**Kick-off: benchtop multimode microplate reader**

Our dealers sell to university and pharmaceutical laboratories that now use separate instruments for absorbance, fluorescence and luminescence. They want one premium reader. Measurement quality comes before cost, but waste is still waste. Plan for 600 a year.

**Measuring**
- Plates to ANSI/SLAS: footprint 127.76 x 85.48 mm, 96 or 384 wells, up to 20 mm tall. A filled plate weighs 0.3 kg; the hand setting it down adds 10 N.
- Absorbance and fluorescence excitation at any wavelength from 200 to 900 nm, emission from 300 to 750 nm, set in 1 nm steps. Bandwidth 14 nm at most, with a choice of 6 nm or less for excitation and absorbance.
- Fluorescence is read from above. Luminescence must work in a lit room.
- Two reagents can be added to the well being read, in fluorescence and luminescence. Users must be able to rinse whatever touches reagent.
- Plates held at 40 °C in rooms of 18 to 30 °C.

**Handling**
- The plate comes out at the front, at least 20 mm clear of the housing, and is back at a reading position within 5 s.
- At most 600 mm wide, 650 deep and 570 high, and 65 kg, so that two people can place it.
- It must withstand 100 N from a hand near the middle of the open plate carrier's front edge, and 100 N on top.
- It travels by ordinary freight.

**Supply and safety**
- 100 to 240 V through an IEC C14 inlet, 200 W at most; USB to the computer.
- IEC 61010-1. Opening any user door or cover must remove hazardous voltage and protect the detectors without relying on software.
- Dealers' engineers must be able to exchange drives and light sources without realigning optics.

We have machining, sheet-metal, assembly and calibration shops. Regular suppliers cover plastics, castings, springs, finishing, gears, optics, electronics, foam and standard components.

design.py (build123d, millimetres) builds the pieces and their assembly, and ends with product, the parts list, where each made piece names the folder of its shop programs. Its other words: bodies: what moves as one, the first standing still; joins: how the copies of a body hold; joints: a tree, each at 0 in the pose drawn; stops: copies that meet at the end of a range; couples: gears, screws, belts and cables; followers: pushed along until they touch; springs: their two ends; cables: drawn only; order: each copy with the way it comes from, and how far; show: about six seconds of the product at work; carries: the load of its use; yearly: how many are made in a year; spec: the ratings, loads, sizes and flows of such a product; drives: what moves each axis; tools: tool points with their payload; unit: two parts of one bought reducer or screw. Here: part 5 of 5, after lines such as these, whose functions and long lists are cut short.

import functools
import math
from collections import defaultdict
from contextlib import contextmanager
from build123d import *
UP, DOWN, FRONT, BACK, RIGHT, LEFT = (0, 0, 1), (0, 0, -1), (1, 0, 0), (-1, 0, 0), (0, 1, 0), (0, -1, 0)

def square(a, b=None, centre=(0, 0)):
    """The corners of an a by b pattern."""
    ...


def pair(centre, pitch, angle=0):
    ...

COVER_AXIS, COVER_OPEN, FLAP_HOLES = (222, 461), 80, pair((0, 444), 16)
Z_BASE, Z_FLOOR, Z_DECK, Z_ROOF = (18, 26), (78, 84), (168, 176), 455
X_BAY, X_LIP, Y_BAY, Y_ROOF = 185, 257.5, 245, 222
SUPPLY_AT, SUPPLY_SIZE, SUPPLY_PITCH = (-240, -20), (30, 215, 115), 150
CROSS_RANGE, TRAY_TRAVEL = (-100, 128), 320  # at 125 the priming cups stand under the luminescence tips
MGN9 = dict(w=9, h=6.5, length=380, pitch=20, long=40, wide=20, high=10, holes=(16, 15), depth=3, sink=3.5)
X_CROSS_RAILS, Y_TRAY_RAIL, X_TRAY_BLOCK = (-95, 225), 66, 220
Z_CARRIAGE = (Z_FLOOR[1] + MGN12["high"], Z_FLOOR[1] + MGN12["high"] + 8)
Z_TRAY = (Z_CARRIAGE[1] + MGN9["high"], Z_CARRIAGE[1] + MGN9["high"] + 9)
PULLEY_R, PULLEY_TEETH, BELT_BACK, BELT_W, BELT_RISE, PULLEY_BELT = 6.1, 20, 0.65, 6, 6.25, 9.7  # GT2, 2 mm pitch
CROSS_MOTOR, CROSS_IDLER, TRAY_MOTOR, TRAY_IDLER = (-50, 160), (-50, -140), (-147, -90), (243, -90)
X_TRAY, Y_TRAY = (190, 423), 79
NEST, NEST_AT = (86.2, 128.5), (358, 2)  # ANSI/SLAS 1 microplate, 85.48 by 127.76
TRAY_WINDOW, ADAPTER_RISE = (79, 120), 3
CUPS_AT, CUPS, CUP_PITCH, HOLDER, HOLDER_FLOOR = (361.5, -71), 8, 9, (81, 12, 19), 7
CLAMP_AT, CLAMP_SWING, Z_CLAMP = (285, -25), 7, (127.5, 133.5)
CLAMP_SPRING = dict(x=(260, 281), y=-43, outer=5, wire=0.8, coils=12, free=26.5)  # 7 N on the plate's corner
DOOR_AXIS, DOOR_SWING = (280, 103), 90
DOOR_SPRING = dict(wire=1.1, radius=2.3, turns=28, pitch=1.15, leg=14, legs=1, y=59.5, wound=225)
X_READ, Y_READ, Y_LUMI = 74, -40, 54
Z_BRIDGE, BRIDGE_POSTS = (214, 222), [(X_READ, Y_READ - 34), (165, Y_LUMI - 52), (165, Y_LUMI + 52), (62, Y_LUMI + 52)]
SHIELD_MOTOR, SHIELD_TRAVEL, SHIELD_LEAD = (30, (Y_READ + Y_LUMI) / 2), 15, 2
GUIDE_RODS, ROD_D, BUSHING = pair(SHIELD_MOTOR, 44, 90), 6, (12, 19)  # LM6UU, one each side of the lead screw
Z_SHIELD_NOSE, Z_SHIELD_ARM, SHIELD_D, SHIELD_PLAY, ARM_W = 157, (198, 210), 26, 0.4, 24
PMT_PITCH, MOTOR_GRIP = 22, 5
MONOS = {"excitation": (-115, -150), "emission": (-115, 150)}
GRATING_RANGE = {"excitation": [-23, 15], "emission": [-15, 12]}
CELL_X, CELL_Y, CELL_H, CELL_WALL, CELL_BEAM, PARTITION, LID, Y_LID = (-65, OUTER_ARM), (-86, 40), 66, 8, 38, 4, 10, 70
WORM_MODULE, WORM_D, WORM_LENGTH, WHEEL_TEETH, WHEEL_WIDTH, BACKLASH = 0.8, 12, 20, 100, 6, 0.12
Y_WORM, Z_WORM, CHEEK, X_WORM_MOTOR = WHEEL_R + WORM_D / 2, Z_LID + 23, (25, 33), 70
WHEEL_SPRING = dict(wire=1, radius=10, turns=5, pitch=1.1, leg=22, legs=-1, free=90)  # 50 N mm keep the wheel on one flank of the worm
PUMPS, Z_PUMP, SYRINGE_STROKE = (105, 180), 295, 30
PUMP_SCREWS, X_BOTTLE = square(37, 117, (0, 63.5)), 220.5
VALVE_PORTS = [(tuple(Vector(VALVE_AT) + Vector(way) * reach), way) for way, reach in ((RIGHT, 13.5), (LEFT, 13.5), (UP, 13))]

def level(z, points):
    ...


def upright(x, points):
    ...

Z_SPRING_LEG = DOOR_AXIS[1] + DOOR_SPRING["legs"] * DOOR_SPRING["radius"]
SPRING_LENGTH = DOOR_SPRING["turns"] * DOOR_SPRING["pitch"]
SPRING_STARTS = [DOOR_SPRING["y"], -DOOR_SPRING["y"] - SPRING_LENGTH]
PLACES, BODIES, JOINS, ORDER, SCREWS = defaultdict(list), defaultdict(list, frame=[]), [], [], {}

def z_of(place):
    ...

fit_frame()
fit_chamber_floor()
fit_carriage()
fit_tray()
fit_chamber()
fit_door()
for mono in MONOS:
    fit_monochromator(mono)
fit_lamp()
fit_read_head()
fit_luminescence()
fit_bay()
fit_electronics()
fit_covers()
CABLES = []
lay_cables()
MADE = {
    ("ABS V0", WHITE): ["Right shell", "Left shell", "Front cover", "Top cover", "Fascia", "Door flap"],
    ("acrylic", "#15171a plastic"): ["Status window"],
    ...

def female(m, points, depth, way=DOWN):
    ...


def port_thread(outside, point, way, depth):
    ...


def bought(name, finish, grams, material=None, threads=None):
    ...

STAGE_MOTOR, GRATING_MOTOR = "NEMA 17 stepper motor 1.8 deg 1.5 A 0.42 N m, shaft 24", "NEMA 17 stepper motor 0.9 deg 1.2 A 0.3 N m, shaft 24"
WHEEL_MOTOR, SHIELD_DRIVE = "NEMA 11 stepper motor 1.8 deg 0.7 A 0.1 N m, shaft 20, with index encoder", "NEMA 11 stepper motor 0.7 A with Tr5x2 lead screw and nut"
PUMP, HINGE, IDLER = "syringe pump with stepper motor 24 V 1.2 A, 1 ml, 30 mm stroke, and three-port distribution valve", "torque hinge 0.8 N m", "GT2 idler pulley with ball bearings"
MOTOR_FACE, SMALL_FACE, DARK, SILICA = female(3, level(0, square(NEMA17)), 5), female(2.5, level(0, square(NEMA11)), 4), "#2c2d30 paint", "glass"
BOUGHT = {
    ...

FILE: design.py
    "Tray rail": bought("MGN9H linear guide 380", "steel", 144, "steel"),
    "Tray block": bought("MGN9H linear guide 380", "steel", 26, "steel", female(3, level(MGN9["high"], square(*MGN9["holes"])), MGN9["depth"] + 0.5)),
    "Stage motor": bought(STAGE_MOTOR, DARK, 272, threads=MOTOR_FACE), "Stage motor rotor": bought(STAGE_MOTOR, "steel", 8),
    "Grating motor": bought(GRATING_MOTOR, DARK, 272, threads=MOTOR_FACE), "Grating motor rotor": bought(GRATING_MOTOR, "steel", 8),
    "Wheel motor": bought(WHEEL_MOTOR, DARK, 154, threads=SMALL_FACE), "Wheel motor rotor": bought(WHEEL_MOTOR, "steel", 8),
    "Shield motor": bought(SHIELD_DRIVE, DARK, 142, threads=SMALL_FACE), "Shield screw": bought(SHIELD_DRIVE, "steel", 11),
    "Shield nut": bought(SHIELD_DRIVE, "brass", 10, threads=female(3, level(3, pair((0, 0), 15)), 3)),
    "Pulley": bought("GT2 pulley, 20 teeth, bore 5", "aluminium", 6, "aluminium", female(3, [(0, 8, 3.2)], 5.5, LEFT)),
    "Idler": bought(IDLER, "aluminium", 4), "Idler race": bought(IDLER, "steel", 1),
    "Cross belt": bought("GT2 toothed belt 640 x 6", "black rubber", 5, "rubber"), "Tray belt": bought("GT2 toothed belt 820 x 6", "black rubber", 7, "rubber"),
    "Slot sensor": bought("slotted optical switch 5 V with leads", "black plastic", 2),
    "Door switch": bought("vane-operated reed switch 24 V, closed by the vane, with leads", "black plastic", 3),
    "Worm bearing": bought("flanged ball bearing F625", "steel", 4, "steel"), "Worm bearing race": bought("flanged ball bearing F625", "steel", 1.5, "steel"),
    "Preload spring": bought("wave spring washer 15.5 x 18.8 for ball bearings", "steel", 0.2, "spring steel"),
    "Coupling": bought("beam coupling 14 x 21, bores 5", "aluminium", 7, "aluminium", female(3, [(0, 7, 4.5), (0, 7, 17)], 4.5, LEFT)),
    "Grating": bought("aberration-corrected concave holographic grating 32 x 32, 1200 lines, R 112", "chrome", 14, SILICA),
    "Relay mirror": bought("right-angle prism mirror 16", "chrome", 5, SILICA),
    "Lens": bought("fused silica lens 18, f 30", "clear", 3, SILICA), "Condenser": bought("fused silica lens 18, f 20", "clear", 3, SILICA),
    "Beam splitter": bought("fused silica beam splitter cube 20", "clear", 18, SILICA),
    "Blocking filter": bought("order-blocking filter 8", "#b8651b plastic", 0.2, SILICA), "Band filter": bought("band-pass filter 25", "#2f7fae plastic", 4, SILICA),
    "Fibre ferrule": bought("ferrule 8 x 30 of a silica fibre bundle", "stainless steel", 9, "stainless steel"),
    "Cover glass": bought("fused silica window 20 x 2", "clear", 1.4, SILICA),
    "Flash lamp": bought("xenon flash lamp 15 W with trigger socket", "#c9ccd0 paint", 85),
    "Photomultiplier": bought("photomultiplier module 5 V with high-voltage supply and shield", "#35373b paint", 130, threads=female(3, level(0, square(PMT_PITCH)), 6, UP)),
    "Photon counter": bought("photon-counting photomultiplier head 5 V with high-voltage supply and pulse output", "#35373b paint", 130, threads=female(3, level(0, square(PMT_PITCH)), 6, UP)),
    "Heater foil": bought("foil heater 24 V 40 W with thermistor and thermal fuse", "#c8761d plastic", 35),
    "Pump": bought(PUMP, "#b9bcc0 paint", 1060, threads=female(3, upright(0, PUMP_SCREWS), 7, BACK) + [port_thread(False, *port, 6.6) for port in VALVE_PORTS]),
    "Pump plunger": bought(PUMP, "steel", 30), "Valve plug": bought(PUMP, "white plastic", 10),
    "Dispenser tip": bought("dispensing tip 0.4, PTFE in a steel sheath, on its 1.6 line", "stainless steel", 0.4, "stainless steel"), "Bottle": bought("reagent bottle 100 ml", "#e8e8e2 plastic", 18, "HDPE"),
    "Cup strip": bought("8-well strip", "clear", 2.5, "PS"),
    "Cover hinge": bought(HINGE, "steel", 16, "steel"), "Cover hinge flap": bought(HINGE, "steel", 15, "steel"),
    "Cover switch": bought("reed switch 24 V in a flanged case", "black plastic", 3),
    "Power supply": bought("enclosed power supply 100-240 V to 24 V 200 W with terminal cover", "aluminium", 720, threads=female(4, level(0, pair((0, 0), SUPPLY_PITCH, 90)), 5, UP)),
    "Fan": bought("fan 80 x 25, 24 V 2 W", "black plastic", 75),
    "Mains inlet": bought("IEC C14 inlet 250 V 4 A with switch, two fuses and filter", "black plastic", 110),
    "USB socket": bought("USB type B panel socket with lead", "black plastic", 18, threads=female(3, level(0, pair((0, 0), 26)), 8, UP)),
    "Earth lug": bought("ring terminal M4", "brass", 1, "brass")}
PIECES = {**{name: {"folder": name.lower().replace(" ", "_"), "material": material, "finish": finish} for (material, finish), names in MADE.items() for name in names}, **BOUGHT}
PIECES["Door spring"]["flexible"] = PIECES["Wheel spring"]["flexible"] = True


def hinge(name, on, point, axis, limits=None, **more):
    return {"name": name, "type": "hinge", "on": on, "moves": name, "at": list(point), "axis": list(axis), **({"range": list(limits)} if limits else {}), **more}


def slide(name, on, moves, point, axis, limits, **more):
    return {"name": name, "type": "slide", "on": on, "moves": moves, "at": list(point), "axis": list(axis), "range": list(limits), **more}


def on_body(body, piece):
    return next(c for c in BODIES[body] if c.rpartition("-")[0] == piece)


def leg_tip(place, end):
    size = WHEEL_SPRING
    return list((place * Pos((2 * end - 1) * size["leg"], end * size["turns"] * size["pitch"], -size["radius"])).position)


def drive(joint, by, rated, peak, speed):
    return {"joint": joint, "by": by, "rated": rated, "peak": peak, "speed": speed, "brake": False}


READING, DOOR_PASSAGE = X_READ - NEST_AT[0], (-158, -128)
WHEELS = ["excitation filters", "excitation slits", "emission filters", "filter wheel"]
BELT_RATIO = 360 / (2 * PULLEY_TEETH)
JOINTS = [
    slide("cross", "frame", "carriage", (X_CROSS_RAILS[1], 0, Z_CARRIAGE[0]), RIGHT, CROSS_RANGE, after={"tray": READING}),
    slide("tray", "carriage", "tray", (X_TRAY_BLOCK, 0, Z_TRAY[0]), FRONT, (-TRAY_TRAVEL, 0)),
    hinge("cross rotor", "frame", (*CROSS_MOTOR, Z_FLOOR[1]), UP), hinge("cross idler", "frame", (*CROSS_IDLER, Z_FLOOR[1]), UP),
    hinge("tray rotor", "carriage", (*TRAY_MOTOR, Z_CARRIAGE[1]), UP), hinge("tray idler", "carriage", (*TRAY_IDLER, Z_CARRIAGE[1]), UP),
    hinge("door", "frame", (DOOR_AXIS[0], 0, DOOR_AXIS[1]), LEFT, (0, DOOR_SWING)),
    hinge("clamp", "tray", (*CLAMP_AT, Z_CLAMP[0]), UP, (0, CLAMP_SWING)),
    hinge("cover", "frame", (COVER_AXIS[0], 0, COVER_AXIS[1]), LEFT, (0, COVER_OPEN), holds_by=["Cover hinge-1", "Cover hinge flap-1"]),
    *[hinge(f"{name} gratings", "frame", (x, y, Z_DECK[1] + CELL_H), UP, GRATING_RANGE[name]) for name, (x, y) in MONOS.items()],
    *[hinge(f"{name} worm", "frame", (x, y + Y_WORM, Z_DECK[1] + Z_WORM), FRONT) for name, (x, y) in MONOS.items()],
    *[hinge(name, "frame", tuple(motor.position), tuple(round(-v) for v in z_of(motor))) for name, motor in zip(WHEELS, PLACES["Wheel motor"])],
    slide("shield", "frame", "shield", (*GUIDE_RODS[0], Z_SHIELD_ARM[0]), DOWN, (0, SHIELD_TRAVEL), after={"tray": READING, "cross": Y_READ}),
    hinge("shield screw", "frame", (*SHIELD_MOTOR, Z_BRIDGE[0]), UP),
    *[slide(f"syringe {k}", "frame", f"plunger {k}", (X_BAY, y, Z_PUMP + 42), DOWN, (0, SYRINGE_STROKE)) for k, y in enumerate(PUMPS, 1)],
    *[hinge(f"valve {k}", "frame", (X_BAY + 20, y, Z_PUMP + 109), FRONT) for k, y in enumerate(PUMPS, 1)]]

product = {
    "name": "Multimode microplate reader",
    "yearly": 600,
    "pieces": PIECES,
    "bodies": dict(BODIES),
    "joins": JOINS,
    "joints": JOINTS,
    "stops": [
        *[{"joint": "cross", "at": end, "between": [f"Cross block-{k + 1}", f"Buffer-{k}"]} for k, end in enumerate(CROSS_RANGE, 1)],
        *[{"joint": "tray", "at": end, "between": ["Tray block-2", f"Buffer-{k}"]} for k, end in enumerate((-TRAY_TRAVEL, 0), 3)],
        {"joint": "door", "at": DOOR_SWING, "between": ["Door liner-1", "Door seal-1"]},
        {"joint": "clamp", "at": CLAMP_SWING, "between": ["Clamp lever-1", "Stop pin-1"]},
        {"joint": "cover", "at": 0, "between": ["Front cover-1", "Buffer-5"]},
        {"joint": "shield", "at": 0, "between": ["Light shield-1", "Top lens tube-1"]},
        {"joint": "shield", "at": SHIELD_TRAVEL, "between": ["Light shield-1", "Optical deck-1"]},
        *[{"joint": f"syringe {k}", "at": end, "between": [f"Pump plunger-{k}", f"Pump-{k}"]} for k in (1, 2) for end in (0, SYRINGE_STROKE)]],
    "couples": [
        {"follows": "cross rotor", "drive": "cross", "ratio": -BELT_RATIO, "between": ["Pulley-1", "Cross jaw-1"], "belt": "Cross belt-1"},
        {"follows": "cross idler", "drive": "cross rotor", "between": ["Idler-1", "Pulley-1"], "belt": "Cross belt-1"},
        {"follows": "tray rotor", "drive": "tray", "ratio": -BELT_RATIO, "between": ["Pulley-2", "Tray jaw-1"], "belt": "Tray belt-1"},
        {"follows": "tray idler", "drive": "tray rotor", "between": ["Idler-2", "Pulley-2"], "belt": "Tray belt-1"},
        *[{"follows": f"{name} worm", "drive": f"{name} gratings", "ratio": WHEEL_TEETH, "between": [f"Worm-{k}", f"Worm wheel-{k}"]} for k, name in enumerate(MONOS, 1)],
        {"follows": "shield screw", "drive": "shield", "ratio": 360 / SHIELD_LEAD, "between": ["Shield screw-1", "Shield nut-1"], "unit": True}],
    "followers": [{"joint": "door", "between": ["Door skid-1", "Tray-1"], "toward": 1}, {"joint": "clamp", "between": ["Clamp lever-1", "Release post-1"], "toward": 1}],
    "springs": [
        *[{"copy": f"Door spring-{k}", "from": ["frame", [DOOR_AXIS[0] - DOOR_SPRING["leg"], y, Z_SPRING_LEG]], "to": ["door", [DOOR_AXIS[0] + DOOR_SPRING["leg"], y + SPRING_LENGTH, Z_SPRING_LEG]]}
          for k, y in enumerate(SPRING_STARTS, 1)],
        *[{"copy": f"Wheel spring-{k}", "from": ["frame", leg_tip(place, 0)], "to": [f"{name} gratings", leg_tip(place, 1)]}
          for k, (name, place) in enumerate(zip(MONOS, PLACES["Wheel spring"]), 1)],
        {"copy": "Clamp spring-1", "from": ["tray", [CLAMP_SPRING["x"][0], CLAMP_SPRING["y"], sum(Z_CLAMP) / 2]], "to": ["clamp", [CLAMP_SPRING["x"][1], CLAMP_SPRING["y"], sum(Z_CLAMP) / 2]]}],
    # Stage: 0.3 N m running and 0.42 holding on a pulley of 6.37 mm radius. Gratings: 0.2 N m through 100 to 1 at 30% efficiency;
    # their ranges scan 180 to 1015 nm and 255 to 865 nm. The pumps' forces are estimates.
    "drives": [
        drive("cross", ["Stage motor-1", "Stage motor rotor-1"], 45, 65, 200), drive("tray", ["Stage motor-2", "Stage motor rotor-2"], 45, 65, 200),
        *[drive(f"{name} gratings", [f"Grating motor-{k}", f"Grating motor rotor-{k}"], 6, 9, 30) for k, name in enumerate(MONOS, 1)],
        *[drive(name, [f"Wheel motor-{k}", on_body(name, "Wheel motor rotor")], 0.07, 0.1, 300) for k, name in enumerate(WHEELS, 1)],
        drive("shield", ["Shield motor-1", "Shield screw-1"], 50, 90, 20),
        *[drive(f"syringe {k}", [f"Pump-{k}", f"Pump plunger-{k}"], 60, 70, 27) for k in (1, 2)],
        *[drive(f"valve {k}", [f"Pump-{k}", f"Valve plug-{k}"], 0.1, 0.15, 360) for k in (1, 2)]],
    "tools": [{"on": "Plate adapter-1", "at": [*NEST_AT, Z_TRAY[1] + ADAPTER_RISE], "payload_kg": 0.3}],
    "carries": [{"on": ["Plate adapter-1"], "newtons": 13}],
    "cables": CABLES,
    "order": ORDER,
    "show": [
        {"move": {"tray": DOOR_PASSAGE[1], "cover": 60, "syringe 1": SYRINGE_STROKE, "syringe 2": SYRINGE_STROKE}, "seconds": 1.2},
        {"move": {"tray": DOOR_PASSAGE[0]}, "seconds": 0.6, "steady": True},
        {"move": {"tray": X_READ - CUPS_AT[0] + 31.5, "cover": 0}, "seconds": 0.8},
        {"move": {"cross": Y_LUMI - CUPS_AT[1], "valve 1": 180, "valve 2": 270}, "seconds": 0.8},
        {"move": {"syringe 2": SYRINGE_STROKE - 5}, "seconds": 0.3},
        {"move": {"cross": Y_LUMI + 47.5, "tray": READING + 31.5, "shield": SHIELD_TRAVEL, "filter wheel": 135}, "seconds": 0.8},
        {"move": {"syringe 2": 0, "excitation gratings": 14, "emission gratings": 11, "excitation filters": 120, "excitation slits": 120, "emission filters": 180}, "seconds": 1},
        {"move": {"cross": Y_READ + 47.5}, "seconds": 0.5},
        {"move": {"cross": Y_READ - 51.5, "tray": READING - 31.5, "syringe 1": 0, "excitation gratings": -12, "emission gratings": -14}, "seconds": 1.2},
        {"move": {"shield": 0, "cross": 0, "excitation gratings": 0, "emission gratings": 0}, "seconds": 0.8},
        {"move": {"tray": DOOR_PASSAGE[0]}, "seconds": 0.9},
        {"move": {"tray": DOOR_PASSAGE[1]}, "seconds": 0.6, "steady": True},
        {"move": {"tray": 0}, "seconds": 0.8}],
    "spec": {"grams": 56000, "size": [None, 530, 510], "volts": 230, "watts": 200,
             "loads": [{"on": "Tray-1", "newtons": 100, "way": list(DOWN), "at": [X_TRAY[1] - 8, 20, Z_TRAY[1]]},
                       {"on": "Top cover-1", "newtons": 100, "way": list(DOWN), "at": [-18, 180, 509]}],
             "hot": {"Heater foil-1": 50, "Heater foil-2": 52}}}
